We sell servo axes from a catalogue to builders of packaging, handling and woodworking machines. They need a brushless servo motor with a built-in holding brake, and with its position electronics in a finned cap at the rear. It drives belts and screws directly, often on vertical axes that must not drop when the power goes. The power stage and stop circuit stay in the customer's cabinet.

Machines are washed down and splashed with coolant. Motors stand side by side in narrow bays, and fitters bolt them on from behind with ordinary keys. A failed position sensor should be replaceable without opening the motor itself. We expect to sell 2,000 a year.

| Need | Target or limit |
|---|---|
| Torque | 10.8 N m continuous at 2,000 rpm; 37 N m peak |
| Load on shaft end | 800 N across its middle, 250 N along it |
| Bearing life at those loads and 2,000 rpm | 20,000 h |
| Holding torque, unpowered | at least 15 N m |
| Position | absolute at power-up, 1 million steps a turn |
| Frame | 115, for a bay 120 mm wide |
| Length behind mounting face | at most 430 mm |
| Height over power connector | at most 175 mm |
| Mass | at most 16 kg |
| Protection | IP65, mounted and plugged |
| Surroundings | 0 to 40 °C running, −20 °C in storage |
| Machine face | FF115: pilot 95 j6, four 10 mm holes on a 115 mm circle, M8 screws |
| Shaft end | 24 j6 × 50, key 8 × 7 × 40, M8 centre thread |
| Supply | 400 V three-phase drive; 24 V for brake and electronics |
| Cable plugs | M23 × 1 for power, M16 × 0.75 for signals |
| Factory cost | at most €600 |

The designer's answer:

**What the loads ask**

The belt pull acts 25 mm beyond the mounting face. At 2,000 rpm the rated torque gives 10.8 × 209 = 2.3 kW. The peak torque must pass through every joint from magnets to key, and from stator to machine.

**1. Direct drive, six poles**

A smaller motor with even a 3:1 gearbox would have to run at 6,000 rpm, and would add play to the axis. The rotor shaft is therefore the output.

The stator bore is 60 mm and the core 120 mm long. The banded rotor measures 58.8 mm, which leaves a gap of 0.6 mm. Rated torque asks a shear of 10.8 / (2π × 0.0294² × 0.12) = 17 kPa at the rotor's surface; the peak asks 57 kPa.

Nine coils of 60 turns fill 18 slots, three coils in series a phase. I expect 2.4 N m/A, still to be tested. That means 4.5 A rated and 15.4 A peak, and an induced voltage of 2.4/√3 × 209 = 290 V at full speed, which leaves a 400 V drive about 110 V to push the current. A phase has about 2.5 Ω hot (72 m of 0.95 mm wire), so rated copper loss is 3 × 4.5² × 2.5 = 150 W.

**2. Cogging without a second die**

With 18 slots and six poles, cogging repeats every 20°. I split the rotor into two halves, 10° apart. The poles on each rotor sheet stand 5° off its driving tab, so the same sheet turned over makes the other half. A second die would work against the cost aim.

Each half carries two rows of six magnets, glued and held by a 0.3 mm glass band. Stainless rings close the ends and are drilled for balance.

**3. A cross-shaped body for the narrow bay**

Long tie bolts must run outside the 101 mm end seats. In a round body, 50.5 mm of seat radius, 2 mm of wall, a 6 mm bolt way and 2.5 mm outside it make 122 mm across: too wide for the bay. A full 115 mm square would fit, but would bury the mounting screws, whose centres lie 40.7 mm out both ways.

The cross puts the bolts in the corners of its two side arms. Its R53.8 waists leave a straight way for a 6 mm key along the housing. The rear plate's waists are R57.2, so a key longer than the housing has to tilt slightly to pass them. The section is constant, so an extrusion in 6061-T6 gives bolt ways and cooling flutes without machining.

**4. Holding the stator when the housing is hot**

The stack is 100.16 mm in a 100 H6 bore, shrunk in at 180 °C against a step. The least interference is 0.118 mm. At 110 °C, aluminium outgrows iron by 11 × 10⁻⁶ × 100 × 90 = 0.10 mm, so about 0.02 mm remains. At an estimated 1.1 MPa and friction of 0.15, that holds 0.15 × 1.1 × π × 100² × 120 / 2 = 310 N m.

A lighter fit would let go when hot. A heavier one overstresses the wall, which is 3.8 mm at the waists. This is the tightest compromise in the motor.

**5. Bearings and shaft**

The front bearing, a 6206, locates the rotor; the 6204 at the rear slides. If both were fixed, 90 K of heat would force 270 × 11 × 10⁻⁶ × 90 = 0.27 mm into them. The rear one has 1 mm to float, of which heat, bearing play and tolerances may use an estimated 0.92 mm, and a wave washer preloads it. With 0.08 mm left, that sum must be worked out with the brake and bearing makers' limits before release.

The bearing centres are 269.5 mm apart and the belt pulls 45 mm ahead of the front one. It carries 800 × 314.5 / 269.5 = 934 N. With 250 N of thrust and an estimated 110 N of preload added, the equivalent load is 0.56 × 934 + 1.9 × 360 = 1,210 N. Life is (20,300 / 1,210)³ = 4,700 million turns, or 39,000 h.

The shaft is C45. Its weakest loaded section is the output keyway. Counted as 20 mm round, it sees 20 MPa in bending and 24 MPa in torsion, 46 MPa combined. Tripled for the keyway's notch, that is 138 MPa, against about 200 that machined C45 endures in reversed bending. At peak torque the key bears 37,000 / 12 / (32 × 3) = 32 MPa and the core's tab about 20, where steel yields near 300; the magnet glue sees under 0.1 MPa.

**6. Brake and wiring share the rear**

The bought spring-applied brake holds 18 N m. At 88 mm across it leaves only 5.3 mm to the housing's 98.6 mm bore, too little for six power leads to turn down from the connector. A boss on the rear plate therefore carries the brake 42 mm forward. The ring round the boss is the wiring room, with loops that let the elbow swivel and the connector lift. The boss also holds the rear bearing.

The phase leads pass the brake side by side in a flat glass sleeve on the housing wall. The earth lead ends on bare metal of the rear plate.

**7. Cool electronics on a hot motor**

The board may draw 24 × 0.15 = 3.6 W. An aluminium spacer of about 1,000 mm² section and 16 mm length would conduct 10 W/K from the motor into the cap. Glass-filled PBT conducts about 0.02 W/K, and the four stainless sleeves that set the gap, with the steel screws inside them, about 0.08 W/K. A soft pad takes the board's heat to the finned wall.

The encoder is bought: optical, absolute, 1,024 sine cycles a turn. A million steps needs each cycle divided by 977, which is the board's task; the circuit for it isn't in the model yet. It sits behind the rear plate, so it is reached by removing four cap screws, cap and spacer.

**8. Bolting on and keeping water out**

A 30 mm neck between housing and flange admits an M8 × 25 screw from the side. With its head the screw is 33 mm long, so it goes in tilted, tip first into its hole. Four M5 tie bolts at 3.5 N m clamp with about 3.5 kN each. Friction at a mean radius of 55 mm carries 14,000 × 0.15 × 0.055 = 115 N m.

O-rings seal both spigots and both connectors, a lip seal closes the shaft, and gaskets close each face of the spacer.

**How the pieces are made**

- Housing: extruded, sawn, bored from both ends, coated. The spigots centre the ends, so the bolt ways can stay as extruded.
- Front flange: A356, gravity die cast with 2° draft, then turned. Its ribs and pockets would be slow to mill.
- Rear plate: 6061-T6, milled, with spigot and bearing seat in one set-up. This saves a die but makes many chips.
- Stator and rotor sheets: 0.5 mm M400-50A, stamped and bonded, 240 of each.
- Shaft: turned, milled, hardened at the seal, ground.
- Balance rings: turned 303 stainless. Bearing retainer: laser-cut S235, zinc plated.
- Cap: A380 die casting, so that fins and board posts come from the die.
- Spacer: moulded. Gaskets, thermal pad, label and slot papers: die cut.
- Interface board: FR4, etched, placed and soldered.
- Bought: brake, encoder, magnets, bearings, seals, connectors, thermistors and fasteners.

**Assembly and service**

1. Wind and impregnate the stator, then drop the heated housing over it.
2. Shrink the first balance ring on the shaft, add the core and second ring, then glue, band and balance.
3. Clamp the front bearing in the flange and press it on the shaft. Fit circlip, seal and brake hub.
4. Guide the rotor into the stator.
5. Build bearing and brake on the rear plate. Bring it up while turning the shaft until hub and disc meet, then tighten the tie bolts.
6. Fit the power connector, encoder, spacer and cap.

Changing the brake means removing the rear plate.

**Check against the brief**

| Target | Verdict |
|---|---|
| 10.8 N m at 2,000 rpm, 37 N m peak | shaft and joints carry the peak; output and heating to be tested |
| 800 N and 250 N | met: 138 MPa in the shaft with peak torque and notch, against about 200 |
| 20,000 h | fatigue life met, 39,000 h; grease life to be tested |
| Hold 15 N m | met by rating, 18 N m |
| Position | absolute: met; 1 million steps: open, the board's circuit must be designed, then tested |
| 120 mm bay | met, 115 mm |
| Length 430 mm | met, 384 mm to the fin tips |
| Height 175 mm | met, about 156 mm |
| Mass 16 kg | met, about 14.5 kg |
| IP65 | to be tested, with coolant too: if oil swells the silicone gaskets, they must be FKM |
| 0 to 40 °C running | cap, housing and winding temperatures to be tested |
| −20 °C storage | met by estimate: 194 MPa in the tightest housings, against 240 for 6061-T6 |
| Machine face, shaft end, plugs | met: pilot 95 j6, four 10 mm holes on 115 mm; 24 j6 × 50, key 8 × 7 × 40, M8; M23 × 1, M16 × 0.75 |
| 400 V and 24 V supplies | 24 V: met for the brake, open for the board until its circuit is designed; 400 V: 290 V induced at full speed, voltage under load to be tested |
| Sensor change, mounting from behind | sensor: met, reached under cap and spacer; mounting: a 6 mm key lies in line with the M8 screws, but room to turn it between neighbouring motors is to be tested |
| €600 | not costed, open until quotes for 2,000 a year are in; extruded housing, single rotor sheet and bought units serve it |

The stator fit is the main weak spot. Its least grip is gone with the housing near 127 °C. The heating test must show the housing below 110 °C when the thermistors trip, at 145 °C in the winding; if it isn't, they must trip lower. At the greatest interference I estimate 164 MPa in the thinnest wall; cold storage adds about 30, which makes 194. In 6063-T6, which yields at 170, the tightest housings could stretch slightly. The housing is therefore extruded in 6061-T6, which yields at 240 MPa or more, 240 / 194 = 1.2 times the cold stress; it extrudes more slowly, so the profile costs more.

design.py (build123d, millimetres) builds the pieces and their assembly, and ends with product, the parts list, where each made piece names the folder of its shop programs. Its other words: bodies: what moves as one, the first standing still; joins: how the copies of a body hold; joints: a tree, each at 0 in the pose drawn; after: joints that move first; holds_by: the pair that keeps a setting, or hand, or load; stops: copies that meet at the end of a range; springs: their two ends; cables: drawn only; order: each copy with the way it comes from, and how far; show: about six seconds of the product at work; stands: false if it is held, hung or bolted down; mounted: what a wall, door or bench holds; in_place: wound, tied or threaded where it sits; yearly: how many are made in a year; spec: the ratings, loads, sizes and flows of such a product; drives: what moves each axis; tools: tool points with their payload; tolerances: datums, sizes and fits that matter, by piece. Part 1 of 3:

FILE: design.py
"""Brushless servo motor, 115 frame, with holding brake, sine encoder and a finned electronics cap."""
import functools
import math

from build123d import *


# Stations ("..._AT") run along the shaft from the rear plate's face toward the shaft end.
# Axial pieces are built along their own z, with y up, as seen from the shaft end.

# Frame
FRAME = 115
ARM = 72  # width of the four arms of the cross
WAIST_R = 57.2  # arcs between the arms
NOOK_R = 3.2  # where arc and arm meet
AXIS_Z = FRAME / 2
TIE_X, TIE_Y = 52, 29.5
TIES = [(i * TIE_X, j * TIE_Y) for i in (1, -1) for j in (1, -1)]
TIE_D, TIE_HEAD, TIE_HOLE = 5, 9, 5.5
TIE_L = 290  # the bolts run through to the flange, tightened to 3.5 N m
REGISTER_D, SPIGOT_L = 101, 8
SPIGOT_D = REGISTER_D - 0.02
SPIGOT_BORE = 93
SEAL_ROOT_D, SEAL_GROOVE, SEAL_LAND, SEAL_CORD = 97.8, 2.6, 2.4, 2  # O-ring grooves of both spigots
LEAD_IN = 0.5
GRIP = 0.04

# Rear plate
PLATE_T = 10
PLATE_CORNER = 3
EAR_STEP, EAR_CHAMFER = 3, 0.4
EDGE_BREAK = 0.3  # round the inner side, where the plate stands out past the housing
RAISED_R, RAISED_CHAMFER, SCALLOP_R = 56.2, 1.2, 5.3
TIE_SINK = 9.4
PLATE_BOSS_D, PLATE_BOSS_AT, PLATE_FLOOR_AT = 67, 42, 12  # the boss carries the brake past the power connector, and the ring round it is the wiring room
PLATE_HOLE = 30  # passes the sleeve that presses the bearing's inner ring on
LEAD_HOLE, LEAD_R, LEAD_ANGLE, LEAD_SEAL_BORE, LEAD_SEAL_L = 6.5, 37.2, -36, 2.2, 8  # passes the thermistor's plug, and a slit bush closes it
EARTH_R, EARTH_ANGLE, EARTH_TAP, EARTH_WASHER = 40, 65, 7, (4.1, 7.6, 0.9)

# Housing
HOUSING_L = 270
HOUSING_CORNER = 1.5
HOUSING_WAIST_R = 53.8  # a 6 mm key or bit lies along it, straight in line with a mounting screw
HOUSING_BORE = 98.6  # as extruded
TIE_WAY = 6  # as extruded: the tie bolts pass whatever the profile's scatter and twist, and the spigots alone centre the ends
REGISTER_L = SPIGOT_L + 0.5
GROOVE_X, GROOVE_W, GROOVE_DEPTH = 28.6, 4, 10
FLUTE_W, FLUTE_PITCH, FLUTES, FLUTE_FLOOR_R = 5, 9, 5, 54  # cooling flutes of the sides and the underside
LABEL_W, LABEL_L, LABEL_T, LABEL_AT = 29, 68, 0.2, 245
BUSH_D, BUSH_BORE, BUSH_L, BUSH_COLLAR, BUSH_COLLAR_T = 18, 16, 14, 21, 1.5  # lines the hole under the power connector

# Front flange: IEC 60072 FF115, pilot 95 j6, four holes on 115
FLANGE, FLANGE_T, FLANGE_ACROSS = 105, 10, 135
NECK_L, NECK_R, NECK_H = 30, 53, 110  # an M8 x 25 socket screw goes in between housing and flange
NECK_AT = PLATE_T + HOUSING_L
FLANGE_AT = NECK_AT + NECK_L  # back of the square plate, where the die parts
FACE_AT = FLANGE_AT + FLANGE_T
PILOT_D, PILOT_H = 95, 3
RECESS_D, RECESS_DEPTH = 82, 3.5  # the pilot is a ring: a wide hub on the shaft's shoulder clears its floor
BOLT_PCD, BOLT_HOLE, BOLT_WAY = 115, 10, 13.5
BOLT_SEAT, BOLT_SEAT_L = 18, 12  # takes an M8 washer to ISO 7089, slid in from the corner
HUB_D, WEB_AT = 74, 2  # from the parting
RIBS, RIB_T = 6, 11
CAST_DRAFT, CAST_STOCK, CHUCK_BOSS = 2, 1.5, 5.5
TIE_TAP = 14.5

# Bearings, seal and rings: bore, outside, width
FRONT_BEARING = (30, 62, 16)  # 6206
REAR_BEARING = (20, 47, 14)  # 6204
FRONT_BEARING_AT, REAR_BEARING_AT = FLANGE_AT - 18, PLATE_BOSS_AT - 18.5
BEARING_PROUD = 0.2  # the outer ring stands out of its seat, so that the retainer clamps the narrowest ring too
HUB_L = FLANGE_AT - FRONT_BEARING_AT - BEARING_PROUD
RETAINER_D, RETAINER_BORE, RETAINER_T, RETAINER_HOLE, RETAINER_R, RETAINER_TAP = 86, 55, 3, 4.5, 37, 10.5
RETAINER_SCREWS = [(RETAINER_R * math.cos(math.radians(a)), RETAINER_R * math.sin(math.radians(a))) for a in (0, 120, 240)]
LIP_SEAL, LIP_SEAL_AT = (30, 47, 7), FLANGE_AT + 1.5  # DIN 3760, its spring toward the shaft end
TRACK_D = LIP_SEAL[0] - 0.05  # h11: the bearing passes over it freely
SEAL_STOP_D, BEARING_STOP_D, BEARING_STOP_L = 42, 55, 1.5
WAVE_OD, WAVE_ID, WAVE_T, WAVE_H = 46.6, 39.2, 0.6, 2.2
SHAFT_CLIP = (23.9, 1.2, 4.4, 3)  # DIN 471: groove, thickness, lug, back
BEARING_CLIP = (28.6, 1.5, 5, 3.5)
CLIP_PLAY = 0.1

# Stator: 18 slots, nine coils of 60 turns
SHEET, SHEETS = 0.5, 240
CORE_L = SHEET * SHEETS
CORE_AT = 124
CORE_END = CORE_AT + CORE_L
STATOR_SEAT, STATOR_BORE = 100, 60
STATOR_D = STATOR_SEAT + 0.16  # shrink fit, joined at 180 C
SLOTS, TOOTH, SLOT_MOUTH, SLOT_TOP, SLOT_FLOOR, SLOT_CORNER = 18, 5.4, 2.4, 31, 43.5, 1.5
SLOT_ANGLE = 360 / SLOTS
NOTCH_W, NOTCH_R = 4, 48.7  # keeps the sheets in line for stacking
LINER_T, LINER_OVER = 0.25, 3
WEDGE_T, WEDGE_LAP, WEDGE_FOLD = 0.35, 4, 0.4  # a U inside the liner closes the slot, and laps each of its legs
SLOT_FILM = "aramid paper"  # calendered, class H
COILS, COIL_SPAN = SLOTS // 2, 3 * SLOT_ANGLE
TURN_OUTER_R, TURN_INNER_R, TURN_W, TURN_H, TURN_RISE, TURN_PAST = 45, 35, 5.6, 13, 11, 3  # end turns
RISER_W, TURN_SKEW = 10.4, 12  # where the bundle turns out of its slot, and the slant of the spiral there
LACING_D, TAPE_T, TAPE_OVER = 0.8, 0.25, 3
PAPER_OVER, PAPER_PAST = 2, 3  # phase paper: it stands above the end turns, and runs degrees past their ends
THERMISTOR = (12, 4, 3)  # with its two insulating sleeves
POWER_WIRE, BRAKE_WIRE, SENSOR_WIRE, LINK_WIRE = 2.4, 1.6, 1, 1.4
DUCT_ANGLE, DUCT_AT, DUCT_L, DUCT_WALL = 140, PLATE_BOSS_AT + 3, 37, 0.5  # glass sleeves hold the leads to the housing, clear of the brake

# Rotor: six poles in two halves, staggered by half a cogging period
POLES, MAGNET_ROWS, STAGGER = 6, 4, 10
ROTOR_CORE_D, ROTOR_BORE = 50, 34.5
MAGNET_T, MAGNET_EDGE, MAGNET_ARC = 4.1, 1.3, 56
MAGNET_PITCH, MAGNET_JOINT = CORE_L / MAGNET_ROWS, 0.2  # the glued joints take up what the magnets and the stack stray in length
MAGNET_L = MAGNET_PITCH - MAGNET_JOINT
POLE_RIB_W, POLE_RIB_H = 1.6, 0.7
TAB_W, TAB_R = 6, 15.6  # the shaft's long keyway, and the radius of its floor
ROTOR_SEAT = ROTOR_BORE - 0.06
RING_D, RING_T, RING_BORE = ROTOR_CORE_D + 2 * MAGNET_T, 6, ROTOR_SEAT - 0.07  # shrink fit, joined at 200 C: it stays tight on a hot rotor
RING_HOLES, RING_HOLE, RING_PCD = 12, 4, 46
BAND_T, BAND_OVER = 0.3, 4

# Brake: 18 N m, 24 V
BRAKE_AT = PLATE_BOSS_AT
BRAKE_D, BRAKE_BORE, BRAKE_BODY_L, BRAKE_GAP = 88, 42, 26, 0.2
ARMATURE_T, DISC_D, DISC_T, COUNTERPLATE_T = 6, 71, 7, 4
BRAKE_COIL = (52, 72, 10.5)  # inside, outside, floor
POST_R, POST_D, SPRING_D, SPRING_FLOOR = 40, 7, 5, 12
BRAKE_HUB_L, BRAKE_HUB_FLATS, BRAKE_HUB_D, BRAKE_HUB_BORE = 22, 34, 40, 25
BRAKE_HUB_AT, BRAKE_HUB_PLAY, BRAKE_HUB_LEAD = BRAKE_AT + 21, 0.05, 1.5  # the hub finds the disc before the bearing meets its seat
BRAKE_PILOT, BRAKE_OUTLET_R, BRAKE_OUTLET_ANGLE = 3.5, 40.5, 72  # the pilot leaves the rear bearing 1 to float
BRAKE_PIN_D, BRAKE_PIN_L, BRAKE_PIN_SINK, BRAKE_PIN_ANGLE = 3, 10, 6, 150  # clocks the brake on the plate
BRAKE_SCREW_R, BRAKE_SCREW_SEAT, BRAKE_SCREW_SINK, BRAKE_TAP = 29, 9.3, 8, 9
BRAKE_SCREWS = [(BRAKE_SCREW_R * math.cos(math.radians(a)), BRAKE_SCREW_R * math.sin(math.radians(a))) for a in (90, 210, 330)]

# Shaft end 24 x 50 to IEC 60072, key to DIN 6885, centre thread to DIN 332 D
END_D, END_L, END_TAP, END_TAP_L = 24, 50, 8, 20
END_AT = FACE_AT + END_L
KEY_W, KEY_H, KEY_DEPTH, KEY_L, BRAKE_KEY_L = 8, 7, 4, 40, 20
KEYWAY_W = KEY_W - 0.03  # P9
KEY_AT, BRAKE_KEY_AT = FACE_AT + END_L / 2, BRAKE_HUB_AT + BRAKE_HUB_L / 2
STUB_D, STUB_L, STUB_TAP, STUB_TAP_L = 10, 14, 4, 10
SHAFT_NECK_D, SHAFT_BODY_D, COLLAR_D, RELIEF_W, RELIEF_DEPTH = 17, 30, 40, 2, 0.25
SEAT_AT, COLLAR_AT = CORE_AT - RING_T - 1, CORE_END + RING_T
BEARING_CLIP_AT = FRONT_BEARING_AT + FRONT_BEARING[2]
TRACK_AT = BEARING_CLIP_AT + BEARING_CLIP[1] + CLIP_PLAY
SHAFT_STEPS = [  # diameter, from, to
    (STUB_D - 0.02, -STUB_L, 1),
    (SHAFT_NECK_D, 1, REAR_BEARING_AT - 1),
    (REAR_BEARING[0] + 0.01, REAR_BEARING_AT - 1, REAR_BEARING_AT + REAR_BEARING[2]),
    (BRAKE_HUB_BORE - 0.02, REAR_BEARING_AT + REAR_BEARING[2], BRAKE_HUB_AT + BRAKE_HUB_L),
    (SHAFT_BODY_D, BRAKE_HUB_AT + BRAKE_HUB_L, SEAT_AT),
    (ROTOR_SEAT, SEAT_AT, COLLAR_AT),
    (COLLAR_D, COLLAR_AT, FRONT_BEARING_AT),
    (FRONT_BEARING[0] + 0.01, FRONT_BEARING_AT, TRACK_AT),
    (TRACK_D, TRACK_AT, FACE_AT),  # its end is the shoulder, in the plane of the flange
    (END_D, FACE_AT, END_AT),
]
SHAFT_GROOVES = [  # floor diameter, from, width: four grinding reliefs, two circlip grooves
    (REAR_BEARING[0] - 2 * RELIEF_DEPTH, REAR_BEARING_AT + REAR_BEARING[2] - RELIEF_W, RELIEF_W),
    (ROTOR_BORE - 2 * RELIEF_DEPTH, COLLAR_AT - RELIEF_W, RELIEF_W),
    (FRONT_BEARING[0] - 2 * RELIEF_DEPTH, FRONT_BEARING_AT, RELIEF_W),
    (END_D - 2 * RELIEF_DEPTH, FACE_AT, RELIEF_W),
    (SHAFT_CLIP[0], BRAKE_HUB_AT - SHAFT_CLIP[1] - CLIP_PLAY, SHAFT_CLIP[1] + CLIP_PLAY),
    (BEARING_CLIP[0], BEARING_CLIP_AT, BEARING_CLIP[1] + CLIP_PLAY),
]

# Encoder, measured rearward from the plate
ENCODER_D, ENCODER_FOOT, ENCODER_BASE, ENCODER_L, ENCODER_WALL = 44, 4, 13, 27, 1
ENCODER_HUB_D, ENCODER_HUB_L, CODE_DISC_D, ENCODER_BOARD_AT = 16, 18, 34, 20
ENCODER_OUTLET = 15
TETHER_T, TETHER_R, TETHER_W, TETHER_TAP = 0.3, 27.5, 8, 6.6
TETHER_RING, TETHER_PAD, TETHER_LIFT = (32, 40), 6, 1  # the ring is fast to two pads of the body, square to its legs: its four free arcs take the shaft's growth

# Spacer and cap
CAP_SCREW = 31
CAP_SCREWS = [(i * CAP_SCREW, j * CAP_SCREW) for i in (1, -1) for j in (1, -1)]
SPACER, SPACER_L, SPACER_CLIP, SPACER_DRAFT = 73.3, 16, 3, 0.5
SPACER_WALL, SPACER_BOSS_R, SPACER_HOLE = 3.2, 5.3, 5.4
GASKET, GASKET_T, GASKET_GAP, GASKET_WEB = 73, 1, 0.8, 3.1
SLEEVE_D, SLEEVE_BORE, SLEEVE_SEAT, SLEEVE_SINK = 5, 3.2, 5.1, 1.2  # sleeves locate the cap and limit the squeeze
CAP_AT = -(SPACER_L + 2 * GASKET_GAP)
SLEEVE_L = 2 * SLEEVE_SINK - CAP_AT
CAP, CAP_L, CAP_CLIP, CAP_DRAFT = 73.6, 42, 3.7, 0.8
CAP_WALL, CAP_FLOOR, CAP_BOSS_R, CAP_CORE_DRAFT = 3.5, 3, 5.3, 1.6
CAP_HOLE, CAP_SCREW_HOLE = 6.3, 3.4
CAP_SEAT, CAP_TAP = 10, 8.4
FIN_T, FIN_H, FIN_PITCH, FIN_DRAFT, FIN_START, FIN_ROOT_R = 2.1, 4.5, 6, 4, 5.2, 0.5
FIN_ENDS = (26.4, 33.2, 35.4, 35.4)  # how far the diagonal fin and its neighbours run out
PAD_X, PAD_Y, PAD_R = 8.6, 28.4, 4.4
PADS = [(i * PAD_X, j * PAD_Y) for i in (1, -1) for j in (1, -1)]
STANDOFF_H, STANDOFF_R, BOARD_TAP = 2.5, 2.8, 5.2

# Interface board
BOARD, BOARD_T, BOARD_NOTCH, BOARD_HOLE = 63.4, 1.6, 7.2, 2.7
BOARD_AT = CAP_AT - CAP_L + CAP_FLOOR + STANDOFF_H
SOCKETS = {"Link": (4, 0, 17, 0), "Encoder": (8, -24, 0, 90), "Thermistor": (2, 22, 15, 0)}  # ways, x, y, turn: JST GH
SOCKET_PITCH, SOCKET_W, SOCKET_H, PLUG_H = 1.25, 4.25, 4, 7.3
HEAT_PAD, HEAT_PAD_Y = (44, 22, 3), -12

# Signal connector, M16 x 0.75 to IEC 61076-2-106
SIGNAL_AT, SIGNAL_SEAT = 15.5, 36.35  # from the cap's rim, from the shaft
SIGNAL_THREAD, SIGNAL_PITCH, SIGNAL_TURNS = 16, 0.75, 4
SIGNAL_COLLAR, SIGNAL_COLLAR_T, SIGNAL_NOSE, SIGNAL_BORE, SIGNAL_H = 20, 0.8, 13.8, 12.4, 9.1
SIGNAL_TAIL, SIGNAL_SPOT, SIGNAL_GLAND_D, SIGNAL_GLAND = 4.2, 20.5, 18.6, 0.8  # the board lifts out past the tail

# Power connector, M23 x 1, size 1, on a 28 mm flange
POWER_X, POWER_AT, POWER_TURN = 11.3, 33, 35
POWER_BASE, POWER_EAR, POWER_BASE_H, POWER_SCREW = 28, 4, 9.5, 11.3
POWER_SCREWS = [(i * POWER_SCREW, j * POWER_SCREW) for i in (1, -1) for j in (1, -1)]
POWER_NECK_D, POWER_NECK_H = 25, 12.8
POWER_HOLE, POWER_TAP = 20, 4.8
ELBOW_H, ELBOW_R, ELBOW_HUMP, ELBOW_BACK, ELBOW_NOSE = 26.6, 13.2, 0.7, 15, 23.5
ELBOW_SHELL_R, ELBOW_SHELL_DROP, ELBOW_UPRIGHT_R, ELBOW_JOG = 12.4, 1, 13.1, 6.3
ELBOW_RIB, ELBOW_RIB_AT = (9, 23.8, 0.8), (14.7, 0, -7.5)  # a ledge under each spanner flat
ELBOW_SEAM_W, ELBOW_SEAM_H = 0.5, 0.15  # parting line down the back
STOP_W, STOP_R = 3, 12.6  # width and inner face of the swivel's stop lugs
SWIVEL = round(180 - 2 * math.degrees(math.atan(STOP_W / 2 / STOP_R)), 1)  # each way from the shaft end
MOUTH_D, MOUTH_L = 23, 39.5
INSERT_AT, INSERT_L, POWER_PIN_R = 17, 11, 5.5

# Bands under and over the sizes as drawn
STATOR_BAND = [-0.02, 0.08]  # the blank grows as its die wears
PILOT_BAND, END_BAND, JOURNAL_BAND = [-0.009, 0.013], [-0.004, 0.009], [-0.008, 0.001]  # 95 j6, 24 j6, 20 and 30 k5
SPAN_BAND, DEPTH_BAND = 0.1, 0.05  # either way: the lengths between the bearings, and the depths of their seats

ON_TOP = (Align.CENTER, Align.CENTER, Align.MIN)
BELOW = (Align.CENTER, Align.CENTER, Align.MAX)


def polar(radius, angle):
    return radius * math.cos(math.radians(angle)), radius * math.sin(math.radians(angle))


def turned(points):
    """A solid of revolution about z from (radius, z) corners."""
    with BuildPart() as body:
        with BuildSketch(Plane.XZ):
            with BuildLine():
                Polyline(*points, close=True)
            make_face()
        revolve(axis=Axis.Z)
    return body.part


def ring(inside, outside, low, high):
    return turned([(inside / 2, low), (outside / 2, low), (outside / 2, high), (inside / 2, high)])


def drill_depth(d, depth):
    """Full-diameter depth of the drilled hole under a thread of that depth."""
    return depth + {2.5: 0.9, 3: 1, 4: 1.5, 5: 1.8, 8: 3}[d]


TAP_DRILL = {2.5: 2.05, 3: 2.5, 4: 3.3, 5: 4.2, 6: 5, 8: 6.8}


def tapped(d, depth):
    """A blind tapped hole from z = 0 downward, with the drill's point under it."""
    r, drilled = TAP_DRILL[d] / 2, drill_depth(d, depth)
    return turned([(0, 0), (d / 2, 0), (d / 2, -depth), (r, -depth), (r, -drilled), (0, -drilled - r / math.tan(math.radians(70)))])


def sharp_corners(sketch):
    """The vertices of a sketch in the making at which its outline kinks."""
    found = []
    for v in sketch.vertices():
        ways = [e.tangent_at(k) for e in sketch.edges() for k in (0, 1) if (e.position_at(k) - Vector(v)).length < 1e-4]
        if len(ways) == 2 and abs(ways[0].dot(ways[1])) < 0.999:
            found.append(v)
    return found


def drafted(outline, height, angle, radius=0):
    """A prism on z = 0 that narrows upward; radius rounds its top edges."""
    with BuildPart() as prism:
        extrude(outline, height, dir=(0, 0, 1))
        draft(prism.faces().filter_by_position(Axis.Z, 0.1, height - 0.1), Plane.XY, angle)
        if radius:
            fillet(prism.edges().group_by(Axis.Z)[-1], radius)
    return prism.part


def cross_outline(corner, waist=WAIST_R, high=FRAME):
    with BuildSketch() as cross:
        RectangleRounded(FRAME, ARM, corner)
        RectangleRounded(ARM, high, corner)
        Circle(waist)
        fillet(sharp_corners(cross), NOOK_R)
    return cross.sketch


def clipped_square(side, clip, radius=1.5):
    with BuildSketch() as square:
        Rectangle(side, side)
        chamfer(square.vertices(), clip)
        fillet(square.vertices(), radius)
    return square.sketch


def opening(side, boss, radius=1.5):
    """The room inside spacer, gasket and cap: a square less the four screw bosses."""
    with BuildSketch() as room:
        Rectangle(side, side)
        with Locations(*CAP_SCREWS):
            Circle(boss, mode=Mode.SUBTRACT)
        fillet(sharp_corners(room), radius)
    return room.sketch


# ---------------------------------------------------------------- Housing and end pieces


def housing_section():
    with BuildSketch() as section:
        add(cross_outline(HOUSING_CORNER, HOUSING_WAIST_R))
        with Locations(*[(i * GROOVE_X, j * FRAME / 2) for i in (1, -1) for j in (1, -1)]):
            SlotOverall(2 * GROOVE_DEPTH, GROOVE_W, rotation=90, mode=Mode.SUBTRACT)
        for side in (0, 180, 270):
            for k in range(FLUTES):
                across = (k - FLUTES // 2) * FLUTE_PITCH
                floor = math.sqrt(FLUTE_FLOOR_R**2 - across**2)
                with Locations(Rot(Z=side) * Pos(FRAME / 2 + FLUTE_W, across)):
                    SlotOverall(2 * (FRAME / 2 + FLUTE_W - floor), FLUTE_W, mode=Mode.SUBTRACT)
        fillet(sharp_corners(section), 0.6)
        Circle(HOUSING_BORE / 2, mode=Mode.SUBTRACT)
        with Locations(*TIES):
            Circle(TIE_WAY / 2, mode=Mode.SUBTRACT)
    return section.sketch


def make_housing():
    r, seat, lead = REGISTER_D / 2, STATOR_SEAT / 2, 2 * LEAD_IN
    with BuildPart() as housing:
        extrude(housing_section(), HOUSING_L)
        add(turned([(0, 0), (r + LEAD_IN, 0), (r, lead), (r, REGISTER_L), (0, REGISTER_L)]), mode=Mode.SUBTRACT)
        add(turned([(0, HOUSING_L), (r + LEAD_IN, HOUSING_L), (r, HOUSING_L - lead), (r, HOUSING_L - REGISTER_L), (seat, HOUSING_L - REGISTER_L - lead),
                    (seat, CORE_AT - PLATE_T), (0, CORE_AT - PLATE_T)]), mode=Mode.SUBTRACT)
        with Locations(Plane((-POWER_X, FRAME / 2, POWER_AT - PLATE_T), x_dir=(1, 0, 0), z_dir=(0, 1, 0))):
            Cylinder(BUSH_D / 2, FRAME / 4, align=BELOW, mode=Mode.SUBTRACT)
            Cylinder(BUSH_COLLAR / 2, BUSH_COLLAR_T, align=BELOW, mode=Mode.SUBTRACT)
            with Locations(*POWER_SCREWS):
                add(tapped(3, POWER_TAP), mode=Mode.SUBTRACT)
    return housing.part


def raised_outline():
    with BuildSketch() as raised:
        Circle(RAISED_R)
        RectangleRounded(ARM, FRAME, PLATE_CORNER)
        fillet(sharp_corners(raised), NOOK_R)
        with Locations(*TIES):
            Circle(SCALLOP_R, mode=Mode.SUBTRACT)
        fillet(sharp_corners(raised), 2)
    return raised.sketch


def spigot_profile():
    """Outside of a spigot from its shoulder to its tip, as (radius, length)."""
    r, root = SPIGOT_D / 2, SEAL_ROOT_D / 2
    return [(r, 0), (r, SEAL_LAND), (root, SEAL_LAND), (root, SEAL_LAND + SEAL_GROOVE), (r, SEAL_LAND + SEAL_GROOVE), (r, SPIGOT_L - LEAD_IN), (r - LEAD_IN, SPIGOT_L)]


def make_rear_plate():
    seat, floor = REAR_BEARING[1] / 2, REAR_BEARING_AT - WAVE_H
    with BuildPart() as ears:
        extrude(Plane.XY.offset(EAR_STEP) * cross_outline(PLATE_CORNER), PLATE_T - EAR_STEP)
        chamfer(ears.edges().group_by(Axis.Z)[0], EAR_CHAMFER)
    with BuildPart() as plate:
        extrude(raised_outline(), PLATE_T)
        chamfer(plate.edges().group_by(Axis.Z)[0], RAISED_CHAMFER)
        add(ears.part)
        chamfer(plate.faces().sort_by(Axis.Z)[-1].outer_wire().edges(), EDGE_BREAK)
        add(turned([(0, PLATE_T), *[(r, PLATE_T + z) for r, z in spigot_profile()], (SPIGOT_BORE / 2, PLATE_T + SPIGOT_L), (SPIGOT_BORE / 2, PLATE_FLOOR_AT),
                    (PLATE_BOSS_D / 2, PLATE_FLOOR_AT), (PLATE_BOSS_D / 2, PLATE_BOSS_AT), (0, PLATE_BOSS_AT)]))
        add(turned([(0, 0), (PLATE_HOLE / 2, 0), (PLATE_HOLE / 2, floor), (seat, floor), (seat, PLATE_BOSS_AT - LEAD_IN), (seat + LEAD_IN, PLATE_BOSS_AT), (0, PLATE_BOSS_AT)]), mode=Mode.SUBTRACT)
        with Locations(*[(x, y, EAR_STEP) for x, y in TIES]):
            add(turned([(0, 0), (TIE_SINK / 2, 0), (TIE_HOLE / 2, (TIE_SINK - TIE_HOLE) / 2), (TIE_HOLE / 2, PLATE_T), (0, PLATE_T)]), mode=Mode.SUBTRACT)
        with Locations(*BRAKE_SCREWS):
            Cylinder(4.5 / 2, PLATE_BOSS_AT, align=ON_TOP, mode=Mode.SUBTRACT)
            Cylinder(BRAKE_SCREW_SINK / 2, BRAKE_SCREW_SEAT, align=ON_TOP, mode=Mode.SUBTRACT)
        with Locations((*polar(BRAKE_SCREW_R, BRAKE_PIN_ANGLE), PLATE_BOSS_AT)):
            Cylinder(BRAKE_PIN_D / 2, BRAKE_PIN_SINK, align=BELOW, mode=Mode.SUBTRACT)
        with Locations(*CAP_SCREWS):
            Cylinder(SLEEVE_SEAT / 2, SLEEVE_SINK, align=ON_TOP, mode=Mode.SUBTRACT)
            add(tapped(3, CAP_TAP), rotation=(180, 0, 0), mode=Mode.SUBTRACT)
        with Locations((TETHER_R, 0), (-TETHER_R, 0)):
            add(tapped(3, TETHER_TAP), rotation=(180, 0, 0), mode=Mode.SUBTRACT)
        with Locations(polar(LEAD_R, LEAD_ANGLE)):
            Cylinder(LEAD_HOLE / 2, PLATE_FLOOR_AT, align=ON_TOP, mode=Mode.SUBTRACT)
        with Locations((*polar(EARTH_R, EARTH_ANGLE), PLATE_FLOOR_AT)):
            add(tapped(4, EARTH_TAP), mode=Mode.SUBTRACT)
    return plate.part


def flange_bore():
    """Bearing seat, seal seat and the pilot's recess as (radius, z), from the hub's end to the pilot's face."""
    seat, seal, top = FRONT_BEARING[1] / 2, LIP_SEAL[1] / 2, FLANGE_T + PILOT_H
    far, stop, floor = BEARING_CLIP_AT - FLANGE_AT, LIP_SEAL_AT - FLANGE_AT, top - RECESS_DEPTH
    return [(seat + LEAD_IN, -HUB_L), (seat, LEAD_IN - HUB_L), (seat, far), (BEARING_STOP_D / 2, far), (BEARING_STOP_D / 2, far + BEARING_STOP_L), (SEAL_STOP_D / 2, far + BEARING_STOP_L),
            (SEAL_STOP_D / 2, stop), (seal, stop), (seal, floor - 2 * LEAD_IN), (seal + LEAD_IN, floor), (RECESS_D / 2, floor), (RECESS_D / 2, top)]


@functools.cache
def flange_casting():
    """The flange as it leaves the die, with machining stock and a boss to chuck on. The die parts at z = 0."""
    slope = math.tan(math.radians(CAST_DRAFT))
    tip, shoulder, hub = -NECK_L - SPIGOT_L - CAST_STOCK, -NECK_L - CAST_STOCK, -HUB_L - CAST_STOCK
    face, top = FLANGE_T + CAST_STOCK, FLANGE_T + PILOT_H + CHUCK_BOSS
    wall = SPIGOT_BORE / 2 - (hub - tip) * slope
    spigot, pilot, seat, hole = SPIGOT_D / 2 + 1, PILOT_D / 2 + CAST_STOCK, FRONT_BEARING[1] / 2 - CAST_STOCK, SEAL_STOP_D / 2 - CAST_STOCK
    with BuildSketch() as square:
        Rectangle(FLANGE, FLANGE)
        Circle(FLANGE_ACROSS / 2, mode=Mode.INTERSECT)
        fillet(square.vertices(), 3)
    with BuildSketch() as bays:
        Circle(wall - LEAD_IN)
        Circle(HUB_D / 2, mode=Mode.SUBTRACT)
        with PolarLocations(FRAME / 3, RIBS):
            Rectangle(FRAME / 3, RIB_T, mode=Mode.SUBTRACT)
        fillet(sharp_corners(bays), 3.5)
    with BuildPart() as casting:
        add(drafted(square.sketch, face, CAST_DRAFT))
        add(drafted(cross_outline(PLATE_CORNER, NECK_R, NECK_H), -shoulder, CAST_DRAFT), rotation=(180, 0, 0))
        add(turned([(0, face), (pilot + (top - face) * slope, face), (pilot, top), (0, top)]))
        add(turned([(0, shoulder), (spigot + (shoulder - tip) * slope, shoulder), (spigot, tip), (0, tip)]))
        add(turned([(0, tip), (SPIGOT_BORE / 2, tip), (wall, hub), (0, hub)]), mode=Mode.SUBTRACT)
        with Locations((0, 0, hub)), PolarLocations(0, RIBS):
            add(drafted(bays.faces().sort_by(Axis.Y)[-1], WEB_AT - hub, CAST_DRAFT, 2), mode=Mode.SUBTRACT)
        add(turned([(0, hub), (seat, hub), (seat + (hub + 4) * slope, -4), (hole - 1, -3), (hole - 1 - 3 * slope, 0), (hole - 1 + (top - 2) * slope, top), (0, top)]), mode=Mode.SUBTRACT)
    return casting.part


def make_front_flange():
    top, tip = FLANGE_T + PILOT_H, -NECK_L - SPIGOT_L
    with BuildPart() as flange:
        add(flange_casting())
        add(turned([(0, top), (PILOT_D / 2 - LEAD_IN, top), (PILOT_D / 2, top - LEAD_IN), (PILOT_D / 2, FLANGE_T), (FRAME, FLANGE_T), (FRAME, 2 * top), (0, 2 * top)]), mode=Mode.SUBTRACT)
        add(turned([(FRAME, -NECK_L), *[(r, -NECK_L - z) for r, z in spigot_profile()], (RETAINER_D / 2 + 1, tip), (RETAINER_D / 2 + 1, -HUB_L), (0, -HUB_L), (0, 2 * tip), (FRAME, 2 * tip)]), mode=Mode.SUBTRACT)
        add(turned([(0, -HUB_L), *flange_bore(), (0, top)]), mode=Mode.SUBTRACT)
        with PolarLocations(BOLT_PCD / 2, 4, 45):
            Cylinder(BOLT_HOLE / 2, FLANGE_T, align=ON_TOP, mode=Mode.SUBTRACT)
            Cylinder(BOLT_WAY / 2, NECK_L, align=BELOW, mode=Mode.SUBTRACT)  # way of an M8 socket head
        with BuildSketch(), PolarLocations(BOLT_PCD / 2 + BOLT_SEAT, 4, 45):
            SlotCenterToCenter(2 * BOLT_SEAT, BOLT_SEAT)
        extrude(amount=-BOLT_SEAT_L, mode=Mode.SUBTRACT)
        with Locations(*[(x, y, -HUB_L) for x, y in RETAINER_SCREWS]):
            add(tapped(4, RETAINER_TAP), rotation=(180, 0, 0), mode=Mode.SUBTRACT)
        with Locations(*[(x, y, -NECK_L) for x, y in TIES]):
            add(tapped(TIE_D, TIE_TAP), rotation=(180, 0, 0), mode=Mode.SUBTRACT)
    return flange.part


def make_bearing_retainer():
    with BuildPart() as retainer:
        with BuildSketch():
            Circle(RETAINER_D / 2)
            Circle(RETAINER_BORE / 2, mode=Mode.SUBTRACT)
            with Locations(*RETAINER_SCREWS):
                Circle(RETAINER_HOLE / 2, mode=Mode.SUBTRACT)
        extrude(amount=RETAINER_T)
    return retainer.part


def make_label():
    with BuildPart() as label:
        with BuildSketch():
            RectangleRounded(LABEL_W, LABEL_L, 1.5)
        extrude(amount=LABEL_T)
    return label.part


# ---------------------------------------------------------------- Stator


def slot_half_width(x, inset=0.0):
    """Half the width of the slot on the x axis, between parallel teeth."""
    half = math.radians(SLOT_ANGLE / 2)
    return x * math.tan(half) - (TOOTH / 2 + inset) / math.cos(half)


def slot_outline(top, inset=0.0):
    floor = SLOT_FLOOR - inset
    with BuildSketch() as slot:
        with BuildLine():
            Polyline(*[(x, side * slot_half_width(x, inset)) for x, side in ((top, -1), (floor, -1), (floor, 1), (top, 1))], close=True)
        make_face()
        fillet(slot.vertices().group_by(Axis.X)[-1], SLOT_CORNER - inset)
    return slot.sketch


def stator_notch():
    with BuildSketch() as notch:
        with Locations((0, NOTCH_R)):
            RectangleRounded(NOTCH_W, 2.6, 0.3, align=(Align.CENTER, Align.MIN))
    return notch.sketch


def make_stator_lamination():
    with BuildPart() as lamination:
        with BuildSketch():
            Circle(STATOR_D / 2)
            Circle(STATOR_BORE / 2, mode=Mode.SUBTRACT)
            with PolarLocations(0, SLOTS):
                add(slot_outline(SLOT_TOP), mode=Mode.SUBTRACT)
            with PolarLocations(STATOR_BORE / 2, SLOTS):
                Rectangle(4, SLOT_MOUTH, mode=Mode.SUBTRACT)
            add(stator_notch(), mode=Mode.SUBTRACT)
        extrude(amount=SHEET)
    return lamination.part


def make_slot_liner():
    top, leg = SLOT_TOP + 0.05, SLOT_ANGLE / 2
    with BuildPart() as liner:
        with BuildSketch():
            add(slot_outline(SLOT_TOP - 0.5))
            add(slot_outline(SLOT_TOP - 1, LINER_T), mode=Mode.SUBTRACT)
            for side in (1, -1):  # the legs end square, under the tooth tips
                with Locations(Location((top, side * slot_half_width(top)), side * leg)):
                    Rectangle(6, 6, align=(Align.MAX, Align.CENTER), mode=Mode.SUBTRACT)
        extrude(amount=CORE_L + 2 * LINER_OVER)
    return liner.part


def wedge_room(inset):
    """The slot inside the liner, or inside the wedge as well, with the wedge's folds."""
    with BuildSketch() as room:
        add(slot_outline(SLOT_TOP + inset, LINER_T + inset))
        fillet(room.vertices().group_by(Axis.X)[0], WEDGE_FOLD + WEDGE_T - inset)
    return room.sketch


def wedge_outline():
    end, leg = SLOT_TOP + WEDGE_LAP, SLOT_ANGLE / 2
    with BuildSketch() as outline:
        add(wedge_room(0))
        add(wedge_room(WEDGE_T), mode=Mode.SUBTRACT)
        for side in (1, -1):
            with Locations(Location((end, side * slot_half_width(end, LINER_T)), side * leg)):
                Rectangle(20, 12, align=(Align.MIN, Align.CENTER), mode=Mode.SUBTRACT)
    return outline.sketch


def make_slot_wedge():
    with BuildPart() as wedge:
        extrude(wedge_outline(), CORE_L + 2 * LINER_OVER, dir=(0, 0, 1))
    return wedge.part


def turn_radius(angle):
    """Middle of an end turn, which spirals inward under the next coil; angle from the coil's middle."""
    return (TURN_OUTER_R + TURN_INNER_R) / 2 - (TURN_OUTER_R - TURN_INNER_R) * angle / (COIL_SPAN + 2 * TURN_PAST)


def make_coil():
    """One coil as a bundle: two sides in slots and two end turns, about the middle of the core."""
    out, rise, reach = CORE_L / 2 + LINER_OVER + 1, CORE_L / 2 + TURN_RISE, COIL_SPAN / 2 + TURN_PAST
    with BuildPart() as end_turn:
        with BuildSketch(Plane.XY.offset(rise)):
            with BuildLine():
                spiral = ThreePointArc(*[polar(turn_radius(a), a) for a in (-reach, 0, reach)])
            SlotArc(spiral, TURN_W)
        extrude(amount=TURN_H)
        fillet(end_turn.edges().group_by(Axis.Z)[-1], 2)
    with BuildSketch() as side:
        add(wedge_room(0))
        add(wedge_outline(), mode=Mode.SUBTRACT)
    with BuildPart() as coil:
        for a in (-COIL_SPAN / 2, COIL_SPAN / 2):
            extrude(Rot(Z=a) * side.sketch, out, dir=(0, 0, 1))
            with BuildSketch(Plane.XY.offset(out).rotated((0, 0, a))):
                add(slot_outline(SLOT_TOP + 1, LINER_T))
            with BuildSketch(Plane.XY.offset(rise).rotated((0, 0, a))) as crown:
                with Locations(Location((turn_radius(a), 0), TURN_SKEW)):
                    Rectangle(TURN_W - 1, RISER_W)
                fillet(crown.vertices().sort_by(Axis.X)[-2:], 1)
            loft(ruled=True)
        add(end_turn.part)
        mirror(about=Plane.XY)
    return coil.part


def make_phase_paper():
    """Lies between the end turns of two neighbouring coils, which belong to different phases; about the middle of their overlap."""
    reach = COIL_SPAN / 2 - SLOT_ANGLE + TURN_PAST + 2 * PAPER_PAST
    with BuildPart() as paper:
        with BuildSketch():
            with BuildLine():
                between = ThreePointArc(*[polar(turn_radius(a), a) for a in (-reach, 0, reach)])
            trace(between, TAPE_T)
        extrude(amount=TURN_H + PAPER_OVER, dir=(0, 0, 1))
    return paper.part


def make_lacing():
    """One turn of cord round two crossing end turns and their phase paper, in the plane through the axis."""
    reach, tall = (COIL_SPAN - 2 * SLOT_ANGLE) / 2 + SLOT_ANGLE / 2, TURN_H + PAPER_OVER
    low, high = turn_radius(reach) - TURN_W / 2 - 0.05, turn_radius(-reach) + TURN_W / 2 + 0.05
    with BuildPart() as lacing:
        with BuildSketch(Plane.XZ):
            with Locations(((low + high) / 2, tall / 2)):
                RectangleRounded(high - low + 2 * LACING_D, tall + 2 * LACING_D, LACING_D + 0.1)
                Rectangle(high - low, tall, mode=Mode.SUBTRACT)
        extrude(amount=LACING_D / 2, both=True)
    return lacing.part


def make_turn_tape():
    """Insulates the end turns from the housing."""
    inside = 2 * TURN_OUTER_R + TURN_W
    return ring(inside, inside + 2 * TAPE_T, 0, TURN_H + 2 * TAPE_OVER)


def make_thermistor():
    with BuildPart() as bead:
        with BuildSketch():
            SlotOverall(*THERMISTOR[:2], rotation=90)
        extrude(amount=THERMISTOR[2])
        fillet(bead.edges().group_by(Axis.Z)[-1], 1.4)
    return bead.part


def duct_radius(wire):
    """Of a lead in its sleeve on the housing's wall, over a film of adhesive."""
    return HOUSING_BORE / 2 - 0.02 - DUCT_WALL - duct_pitch(wire) / 2


def duct_pitch(wire):
    return wire + 0.2


def make_duct(wire, leads):
    """A sleeve pressed flat against the housing's bore, with its leads side by side; about the shaft."""
    r, pitch = duct_radius(wire), duct_pitch(wire)
    half = math.degrees((leads - 1) * pitch / 2 / r)
    with BuildPart() as duct:
        with BuildSketch():
            with BuildLine():
                middle = CenterArc((0, 0), r, -half, 2 * half)
            SlotArc(middle, pitch + 2 * DUCT_WALL)
            SlotArc(middle, pitch, mode=Mode.SUBTRACT)
        extrude(amount=DUCT_L, dir=(0, 0, 1))
    return duct.part


# ---------------------------------------------------------------- Rotor


def shaft_profile():
    """The shaft's outside as (radius, station), with a lead-in on every step."""
    corners, middle = [], (COLLAR_AT + FRONT_BEARING_AT) / 2
    for d, low, high in SHAFT_STEPS:
        r = d / 2
        corners += [(r - LEAD_IN, low), (r, low + LEAD_IN)] if low < middle else [(r, low)]
        corners += [(r, high - LEAD_IN), (r - LEAD_IN, high)] if high > middle else [(r, high)]
    return [p for p, q in zip(corners, [(0, 0)] + corners) if math.dist(p, q) > 0.03]


SHAFT_KEYWAYS = [  # middle, length, width, floor
    (KEY_AT, KEY_L, KEYWAY_W, END_D / 2 - KEY_DEPTH),
    (BRAKE_KEY_AT, BRAKE_KEY_L, KEYWAY_W, BRAKE_HUB_BORE / 2 - KEY_DEPTH),
    ((SEAT_AT + CORE_END) / 2, CORE_END - SEAT_AT + TAB_W + 1, TAB_W, TAB_R),
]


def make_shaft():
    with BuildPart() as shaft:
        add(turned([(0, -STUB_L), *shaft_profile(), (0, END_AT)]))
        for d, low, width in SHAFT_GROOVES:
            add(ring(d, COLLAR_D, low, low + width), mode=Mode.SUBTRACT)
        for middle, length, width, floor in SHAFT_KEYWAYS:
            with BuildSketch(Plane((0, floor, middle), x_dir=(0, 0, 1), z_dir=(0, 1, 0))):
                SlotOverall(length, width)
            extrude(amount=KEY_H, mode=Mode.SUBTRACT)
        for place, d, depth in ((Pos(Z=END_AT), END_TAP, END_TAP_L), (Pos(Z=-STUB_L) * Rot(X=180), STUB_TAP, STUB_TAP_L)):
            with Locations(place):
                add(tapped(d, depth), mode=Mode.SUBTRACT)
                Cone(0, 0.7 * d, 0.7 * d * math.sqrt(3), align=BELOW, mode=Mode.SUBTRACT)  # 60 degree centre
    return shaft.part


def make_rotor_lamination():
    """The poles stand half the stagger off the tab: turned over, the same sheet serves the other half."""
    with BuildPart() as lamination:
        with BuildSketch():
            Circle(ROTOR_CORE_D / 2)
            with PolarLocations(ROTOR_CORE_D / 2, POLES, STAGGER / 2):
                RectangleRounded(2 * POLE_RIB_H, POLE_RIB_W, 0.3)
            Circle(ROTOR_BORE / 2, mode=Mode.SUBTRACT)
            with Locations((0, TAB_R + 0.1)):
                RectangleRounded(TAB_W - 0.06, 4, 0.3, align=(Align.CENTER, Align.MIN))
        extrude(amount=SHEET)
    return lamination.part


def make_magnet():
    r, half = ROTOR_CORE_D / 2, MAGNET_ARC / 2
    with BuildPart() as magnet:
        with BuildSketch():
            with BuildLine():
                seat = ThreePointArc(polar(r, -half), (r, 0), polar(r, half))
                crown = ThreePointArc(polar(r + MAGNET_EDGE, -half), (r + MAGNET_T, 0), polar(r + MAGNET_EDGE, half))
                Line(seat @ 0, crown @ 0)
                Line(seat @ 1, crown @ 1)
            make_face()
        extrude(amount=MAGNET_L)
    return magnet.part


def make_balance_ring():
    with BuildPart() as balance:
        Cylinder(RING_D / 2, RING_T, align=ON_TOP)
        Hole(RING_BORE / 2)
        chamfer(balance.edges().filter_by(GeomType.CIRCLE), LEAD_IN)
        with PolarLocations(RING_PCD / 2, RING_HOLES):
            Hole(RING_HOLE / 2)  # opened out to balance the rotor
    return balance.part


def make_band():
    return ring(RING_D, RING_D + 2 * BAND_T, -BAND_OVER, CORE_L + BAND_OVER)


# ---------------------------------------------------------------- Spacer, cap and board


def make_spacer():
    slope = math.tan(math.radians(SPACER_DRAFT))
    with BuildPart() as spacer:
        add(drafted(clipped_square(SPACER, SPACER_CLIP, 1), SPACER_L, SPACER_DRAFT))
        add(drafted(opening(SPACER - 2 * SPACER_WALL, SPACER_BOSS_R), SPACER_L, SPACER_DRAFT), mode=Mode.SUBTRACT)
        with Locations(*CAP_SCREWS):
            Cone(SPACER_HOLE / 2, SPACER_HOLE / 2 - SPACER_L * slope, SPACER_L, align=ON_TOP, mode=Mode.SUBTRACT)
    return spacer.part


def make_gasket():
    with BuildPart() as gasket:
        with BuildSketch():
            add(clipped_square(GASKET, SPACER_CLIP, 1))
            add(opening(GASKET - 2 * GASKET_WEB, SLEEVE_D / 2 + GASKET_WEB), mode=Mode.SUBTRACT)
            with Locations(*CAP_SCREWS):
                Circle(SLEEVE_D / 2, mode=Mode.SUBTRACT)
        extrude(amount=GASKET_T)
    return gasket.part


def fin_outline():
    """The roots of one quadrant's seven fins and its pad."""
    step = FIN_PITCH * math.sqrt(2)
    with BuildSketch() as pad:
        with Locations((PAD_X, PAD_Y)):
            Circle(PAD_R)
        with Locations(Rot(Z=45) * Pos(0, 2.5 * FIN_PITCH)):
            Rectangle(2 * CAP, FIN_PITCH, mode=Mode.INTERSECT)
    with BuildSketch() as fins:
        for k, end in enumerate(FIN_ENDS):
            a, b = (FIN_START, FIN_START + k * step), (end - k * step, end)
            for p, q in {(a, b), (a[::-1], b[::-1])}:
                SlotCenterPoint(((p[0] + q[0]) / 2, (p[1] + q[1]) / 2), q, FIN_T)
        add(pad.sketch)
        fillet(sharp_corners(fins), 0.8)
    return fins.sketch


@functools.cache
def cap_casting():
    """The cap as it leaves the die, which parts at its rim, z = 0."""
    floor, slope = CAP_L - CAP_FLOOR, math.tan(math.radians(CAP_CORE_DRAFT))
    with BuildPart() as fins:
        with Locations((0, 0, CAP_L)):
            for root in fin_outline().faces():
                add(drafted(root, FIN_H, FIN_DRAFT, 0.3))
        mirror(about=Plane.YZ)
        mirror(about=Plane.XZ)
        Box(2 * CAP, 2 * CAP, CAP_L, align=ON_TOP)
        face = fins.faces().filter_by_position(Axis.Z, CAP_L - 0.01, CAP_L + 0.01)[0]
        fillet([edge for root in face.inner_wires() for edge in root.edges()], FIN_ROOT_R)
    with BuildPart() as cap:
        add(drafted(clipped_square(CAP, CAP_CLIP, 2), CAP_L + FIN_H, CAP_DRAFT))
        add(fins.part, mode=Mode.INTERSECT)
        add(drafted(opening(CAP - 2 * CAP_WALL, CAP_BOSS_R, 3), floor, CAP_CORE_DRAFT, 1), mode=Mode.SUBTRACT)
        with Locations(*[(x, y, floor - STANDOFF_H) for x, y in PADS]):
            Cone(STANDOFF_R - 0.3, STANDOFF_R, STANDOFF_H, align=ON_TOP)
        with Locations(*CAP_SCREWS):  # cored leads of the screw holes
            lead = CAP_HOLE / 2 - 0.25
            add(turned([(0, 0), (1.55, 0), (1.25, CAP_SEAT + 0.5), (lead - (CAP_L - CAP_SEAT) * slope, CAP_SEAT + 0.5), (lead, CAP_L), (0, CAP_L)]), mode=Mode.SUBTRACT)
    return cap.part


def make_cap():
    with BuildPart() as cap:
        add(cap_casting())
        with Locations(*CAP_SCREWS):
            Cylinder(SLEEVE_SEAT / 2, SLEEVE_SINK, align=ON_TOP, mode=Mode.SUBTRACT)
            add(turned([(0, 0), (CAP_SCREW_HOLE / 2, 0), (CAP_SCREW_HOLE / 2, CAP_SEAT), (CAP_HOLE / 2, CAP_SEAT), (CAP_HOLE / 2, CAP_L), (0, CAP_L)]), mode=Mode.SUBTRACT)
        with Locations(*[(x, y, CAP_L - CAP_FLOOR - STANDOFF_H) for x, y in PADS]):
            add(tapped(2.5, BOARD_TAP), rotation=(180, 0, 0), mode=Mode.SUBTRACT)
        with Locations(Plane((0, SIGNAL_SEAT, SIGNAL_AT), x_dir=(1, 0, 0), z_dir=(0, 1, 0))):
            Cylinder(SIGNAL_SPOT / 2, 2, align=ON_TOP, mode=Mode.SUBTRACT)
            Cylinder(SIGNAL_GLAND_D / 2, SIGNAL_GLAND, align=BELOW, mode=Mode.SUBTRACT)
            Cylinder(SIGNAL_THREAD / 2, SIGNAL_TAIL, align=BELOW, mode=Mode.SUBTRACT)
    return cap.part


def make_board():
    with BuildPart() as board:
        with BuildSketch():
            add(opening(BOARD, BOARD_NOTCH))
            with Locations(*PADS):
                Circle(BOARD_HOLE / 2, mode=Mode.SUBTRACT)
        extrude(amount=BOARD_T)
    return board.part


def make_heat_pad():
    with BuildPart() as pad:
        with BuildSketch():
            RectangleRounded(*HEAT_PAD[:2], 2)
        extrude(amount=HEAT_PAD[2])
    return pad.part


def make_socket(ways):
    with BuildPart() as socket:
        Box((ways - 1) * SOCKET_PITCH + 4.5, SOCKET_W, SOCKET_H, align=ON_TOP)
        with Locations((0, 0, 1)):
            Box((ways - 1) * SOCKET_PITCH + 2.6, SOCKET_W - 1.2, SOCKET_H, align=ON_TOP, mode=Mode.SUBTRACT)
            with Locations((0, SOCKET_W / 2)):
                Box(1.6, 1.4, SOCKET_H, align=ON_TOP, mode=Mode.SUBTRACT)  # way for the plug's key
    return socket.part

def make_plug(ways):
    with BuildPart() as plug:
        with Locations((0, 0, 1)):
            Box((ways - 1) * SOCKET_PITCH + 2.6 + GRIP, SOCKET_W - 1.2 + GRIP, PLUG_H - 1, align=ON_TOP)
            with Locations((0, SOCKET_W / 2 - 0.5)):
                Box(1.5, 1, PLUG_H - 1, align=ON_TOP)
    return plug.part


# ---------------------------------------------------------------- Brake and encoder, bought as units


def brake_lead_out():
    """The potted way of the coil's leads to the back of the body."""
    inside = PLATE_BOSS_D / 2 + 0.5
    with BuildPart() as channel:
        with Locations(Rot(Z=BRAKE_OUTLET_ANGLE) * Pos(X=inside)):
            Box(BRAKE_OUTLET_R + 1.5 - inside, 7, BRAKE_COIL[2], align=(Align.MIN, Align.CENTER, Align.MIN))
    return channel.part


def make_brake_coil():
    with BuildPart() as coil:
        add(ring(*BRAKE_COIL, BRAKE_BODY_L - 0.5))
        add(brake_lead_out())
    return coil.part


def make_brake_body():
    pilot = (REAR_BEARING[1] - 0.05) / 2
    with BuildPart() as body:
        add(ring(BRAKE_BORE, BRAKE_D, 0, BRAKE_BODY_L))
        chamfer(body.edges().filter_by(GeomType.CIRCLE).group_by(Axis.Z)[0].sort_by(SortBy.RADIUS)[-1], 1)
        add(turned([(BRAKE_BORE / 2, 0), (pilot, 0), (pilot, LEAD_IN - BRAKE_PILOT), (pilot - LEAD_IN, -BRAKE_PILOT), (BRAKE_BORE / 2, -BRAKE_PILOT)]))
        add(ring(*BRAKE_COIL, BRAKE_BODY_L), mode=Mode.SUBTRACT)
        add(brake_lead_out(), mode=Mode.SUBTRACT)
        with Locations(*BRAKE_SCREWS):
            Cylinder(2, BRAKE_TAP, align=ON_TOP, mode=Mode.SUBTRACT)
        with Locations(polar(BRAKE_SCREW_R, BRAKE_PIN_ANGLE)):
            Cylinder(BRAKE_PIN_D / 2 + 0.15, BRAKE_PIN_SINK, align=ON_TOP, mode=Mode.SUBTRACT)
        with Locations((0, 0, SPRING_FLOOR)), PolarLocations(POST_R, 6, 30):
            Cylinder(SPRING_D / 2 + 0.2, BRAKE_BODY_L, align=ON_TOP, mode=Mode.SUBTRACT)
        with Locations((0, 0, BRAKE_BODY_L)), PolarLocations(POST_R, 3):
            Cylinder(POST_D / 2, BRAKE_GAP + ARMATURE_T + DISC_T, align=ON_TOP)
    return body.part


def make_brake_armature():
    with BuildPart() as armature:
        with BuildSketch():
            Circle(BRAKE_D / 2)
            Circle(BRAKE_BORE / 2, mode=Mode.SUBTRACT)
            with PolarLocations(POST_R + POST_D / 2, 3):
                SlotCenterToCenter(POST_D, POST_D + 0.2, mode=Mode.SUBTRACT)  # it slides on the posts
        extrude(amount=ARMATURE_T)
    return armature.part


def make_brake_counterplate():
    with BuildPart() as plate:
        add(ring(BRAKE_BORE, BRAKE_D, 0, COUNTERPLATE_T))
        with Locations((0, 0, COUNTERPLATE_T)), PolarLocations(POST_R, 3):
            Cylinder(POST_D / 2, 2, align=ON_TOP)  # heads of its three screws
    return plate.part


def hub_outline(play=0.0):
    with BuildSketch() as hub:
        Rectangle(BRAKE_HUB_FLATS - play, BRAKE_HUB_FLATS - play, rotation=45)
        Circle((BRAKE_HUB_D - play) / 2, mode=Mode.INTERSECT)
    return hub.sketch


def make_brake_disc():
    with BuildPart() as disc:
        Cylinder(DISC_D / 2, DISC_T, align=ON_TOP)
        extrude(hub_outline(), DISC_T, mode=Mode.SUBTRACT)
    return disc.part


def make_brake_hub():
    with BuildPart() as hub:
        extrude(hub_outline(BRAKE_HUB_PLAY), BRAKE_HUB_L)
        chamfer(hub.edges().group_by(Axis.Z)[0], BRAKE_HUB_LEAD)
        Hole(BRAKE_HUB_BORE / 2)
        Box(KEY_W, BRAKE_HUB_BORE / 2 + 3.3, BRAKE_HUB_L, align=(Align.CENTER, Align.MIN, Align.MIN), mode=Mode.SUBTRACT)
    return hub.part


def make_brake_spring():
    return ring(SPRING_D - 2, SPRING_D, 0, BRAKE_BODY_L + BRAKE_GAP - SPRING_FLOOR)


def make_encoder_body():
    r, bore, inside = ENCODER_D / 2, ENCODER_HUB_D / 2 + 0.03, ENCODER_D / 2 - ENCODER_WALL
    foot, (hole, rim) = ENCODER_FOOT + TETHER_LIFT, TETHER_RING
    with BuildPart() as body:
        add(turned([(bore, ENCODER_FOOT), (bore + 2, ENCODER_FOOT), (bore + 2, foot), (r, foot), (r, ENCODER_L - 0.5), (r - 0.5, ENCODER_L), (4.5, ENCODER_L), (4.5, ENCODER_L - ENCODER_WALL),
                    (inside, ENCODER_L - ENCODER_WALL), (inside, ENCODER_BASE), (bore, ENCODER_BASE)]))
        with Locations((0, 0, ENCODER_FOOT)), PolarLocations((hole + rim) / 4, 2, 90):
            Box((rim - hole) / 2, TETHER_PAD, TETHER_LIFT, align=ON_TOP)
        with Locations((-ENCODER_OUTLET, 0, ENCODER_BOARD_AT)):
            Cylinder(2, ENCODER_L, align=ON_TOP, mode=Mode.SUBTRACT)
    return body.part


def make_encoder_shaft():
    """Blind hollow shaft with the code disc."""
    r, disc = ENCODER_HUB_D / 2, ENCODER_HUB_L - 2
    return turned([(STUB_D / 2 + LEAD_IN, 1.5), (r + 2, 1.5), (r + 2, ENCODER_FOOT - 0.1), (r, ENCODER_FOOT - 0.1), (r, ENCODER_BASE + 0.1), (r + 2, ENCODER_BASE + 0.1), (r + 2, disc),
                   (CODE_DISC_D / 2, disc), (CODE_DISC_D / 2, disc + 1), (r, disc + 1), (r, ENCODER_HUB_L), (2.15, ENCODER_HUB_L), (2.15, STUB_L), (STUB_D / 2, STUB_L), (STUB_D / 2, 1.5 + LEAD_IN)])


def make_encoder_board():
    with BuildPart() as board:
        add(ring(10, ENCODER_D - 2 * ENCODER_WALL, ENCODER_BOARD_AT, ENCODER_BOARD_AT + BOARD_T))
        with Locations((0, 0, ENCODER_BOARD_AT + BOARD_T)), PolarLocations(13, 3):
            Box(7, 7, 1.5, align=ON_TOP)
        with Locations((0, 13, ENCODER_BOARD_AT)):
            Box(6, 6, 1.5, align=BELOW)  # light source and receiver
    return board.part


def make_encoder_tether():
    leg, top = ENCODER_D / 2 + 1, ENCODER_FOOT
    with BuildPart() as tether:
        with BuildSketch(Plane.XZ):
            with BuildLine():
                Polyline((0, top), (leg + TETHER_T, top), (leg + TETHER_T, TETHER_T), (TETHER_R + 4, TETHER_T), (TETHER_R + 4, 0), (leg, 0), (leg, top - TETHER_T), (0, top - TETHER_T), close=True)
            make_face()
        extrude(amount=TETHER_W / 2, both=True)
        mirror(about=Plane.YZ)
        add(ring(*TETHER_RING, top - TETHER_T, top))
        Hole(TETHER_RING[0] / 2)
        with Locations((TETHER_R, 0), (-TETHER_R, 0)):
            Hole(1.6)
    return tether.part


# ---------------------------------------------------------------- Connectors, bought


def thread_crests(d, pitch, start, turns):
    """Corners (radius, z) of a fine outside thread, drawn as rings."""
    root = d / 2 - 0.6 * pitch
    return [p for k in range(turns) for p in ((root, start + (k + 0.05) * pitch), (d / 2, start + (k + 0.45) * pitch), (d / 2, start + (k + 0.6) * pitch))] + [(root, start + turns * pitch)]


def make_signal_connector():
    r, top = SIGNAL_THREAD / 2, SIGNAL_COLLAR_T + SIGNAL_TURNS * SIGNAL_PITCH
    with BuildPart() as shell:
        add(turned([(SIGNAL_BORE / 2, -SIGNAL_TAIL), (r, -SIGNAL_TAIL), (r, 0), (SIGNAL_COLLAR / 2, 0), (SIGNAL_COLLAR / 2, SIGNAL_COLLAR_T - 0.3), (SIGNAL_COLLAR / 2 - 0.3, SIGNAL_COLLAR_T),
                    (r - 0.6 * SIGNAL_PITCH, SIGNAL_COLLAR_T), *thread_crests(SIGNAL_THREAD, SIGNAL_PITCH, SIGNAL_COLLAR_T, SIGNAL_TURNS), (SIGNAL_NOSE / 2, top + 0.3), (SIGNAL_NOSE / 2, SIGNAL_H), (SIGNAL_BORE / 2, SIGNAL_H)]))
        with Locations((0, -SIGNAL_BORE / 2, 1)):
            Box(2, 1, SIGNAL_H - 1.5, align=ON_TOP)  # key
    return shell.part


def make_signal_insert():
    with BuildPart() as insert:
        with Locations((0, 0, 1)):
            Cylinder(SIGNAL_BORE / 2, SIGNAL_TAIL + 1, align=BELOW)
            with PolarLocations(3.5, 7, -45, 315):
                add(turned([(0, 0), (0.7, 0), (0.7, SIGNAL_H - 2.2), (0.3, SIGNAL_H - 1.6), (0, SIGNAL_H - 1.6)]))
    return insert.part
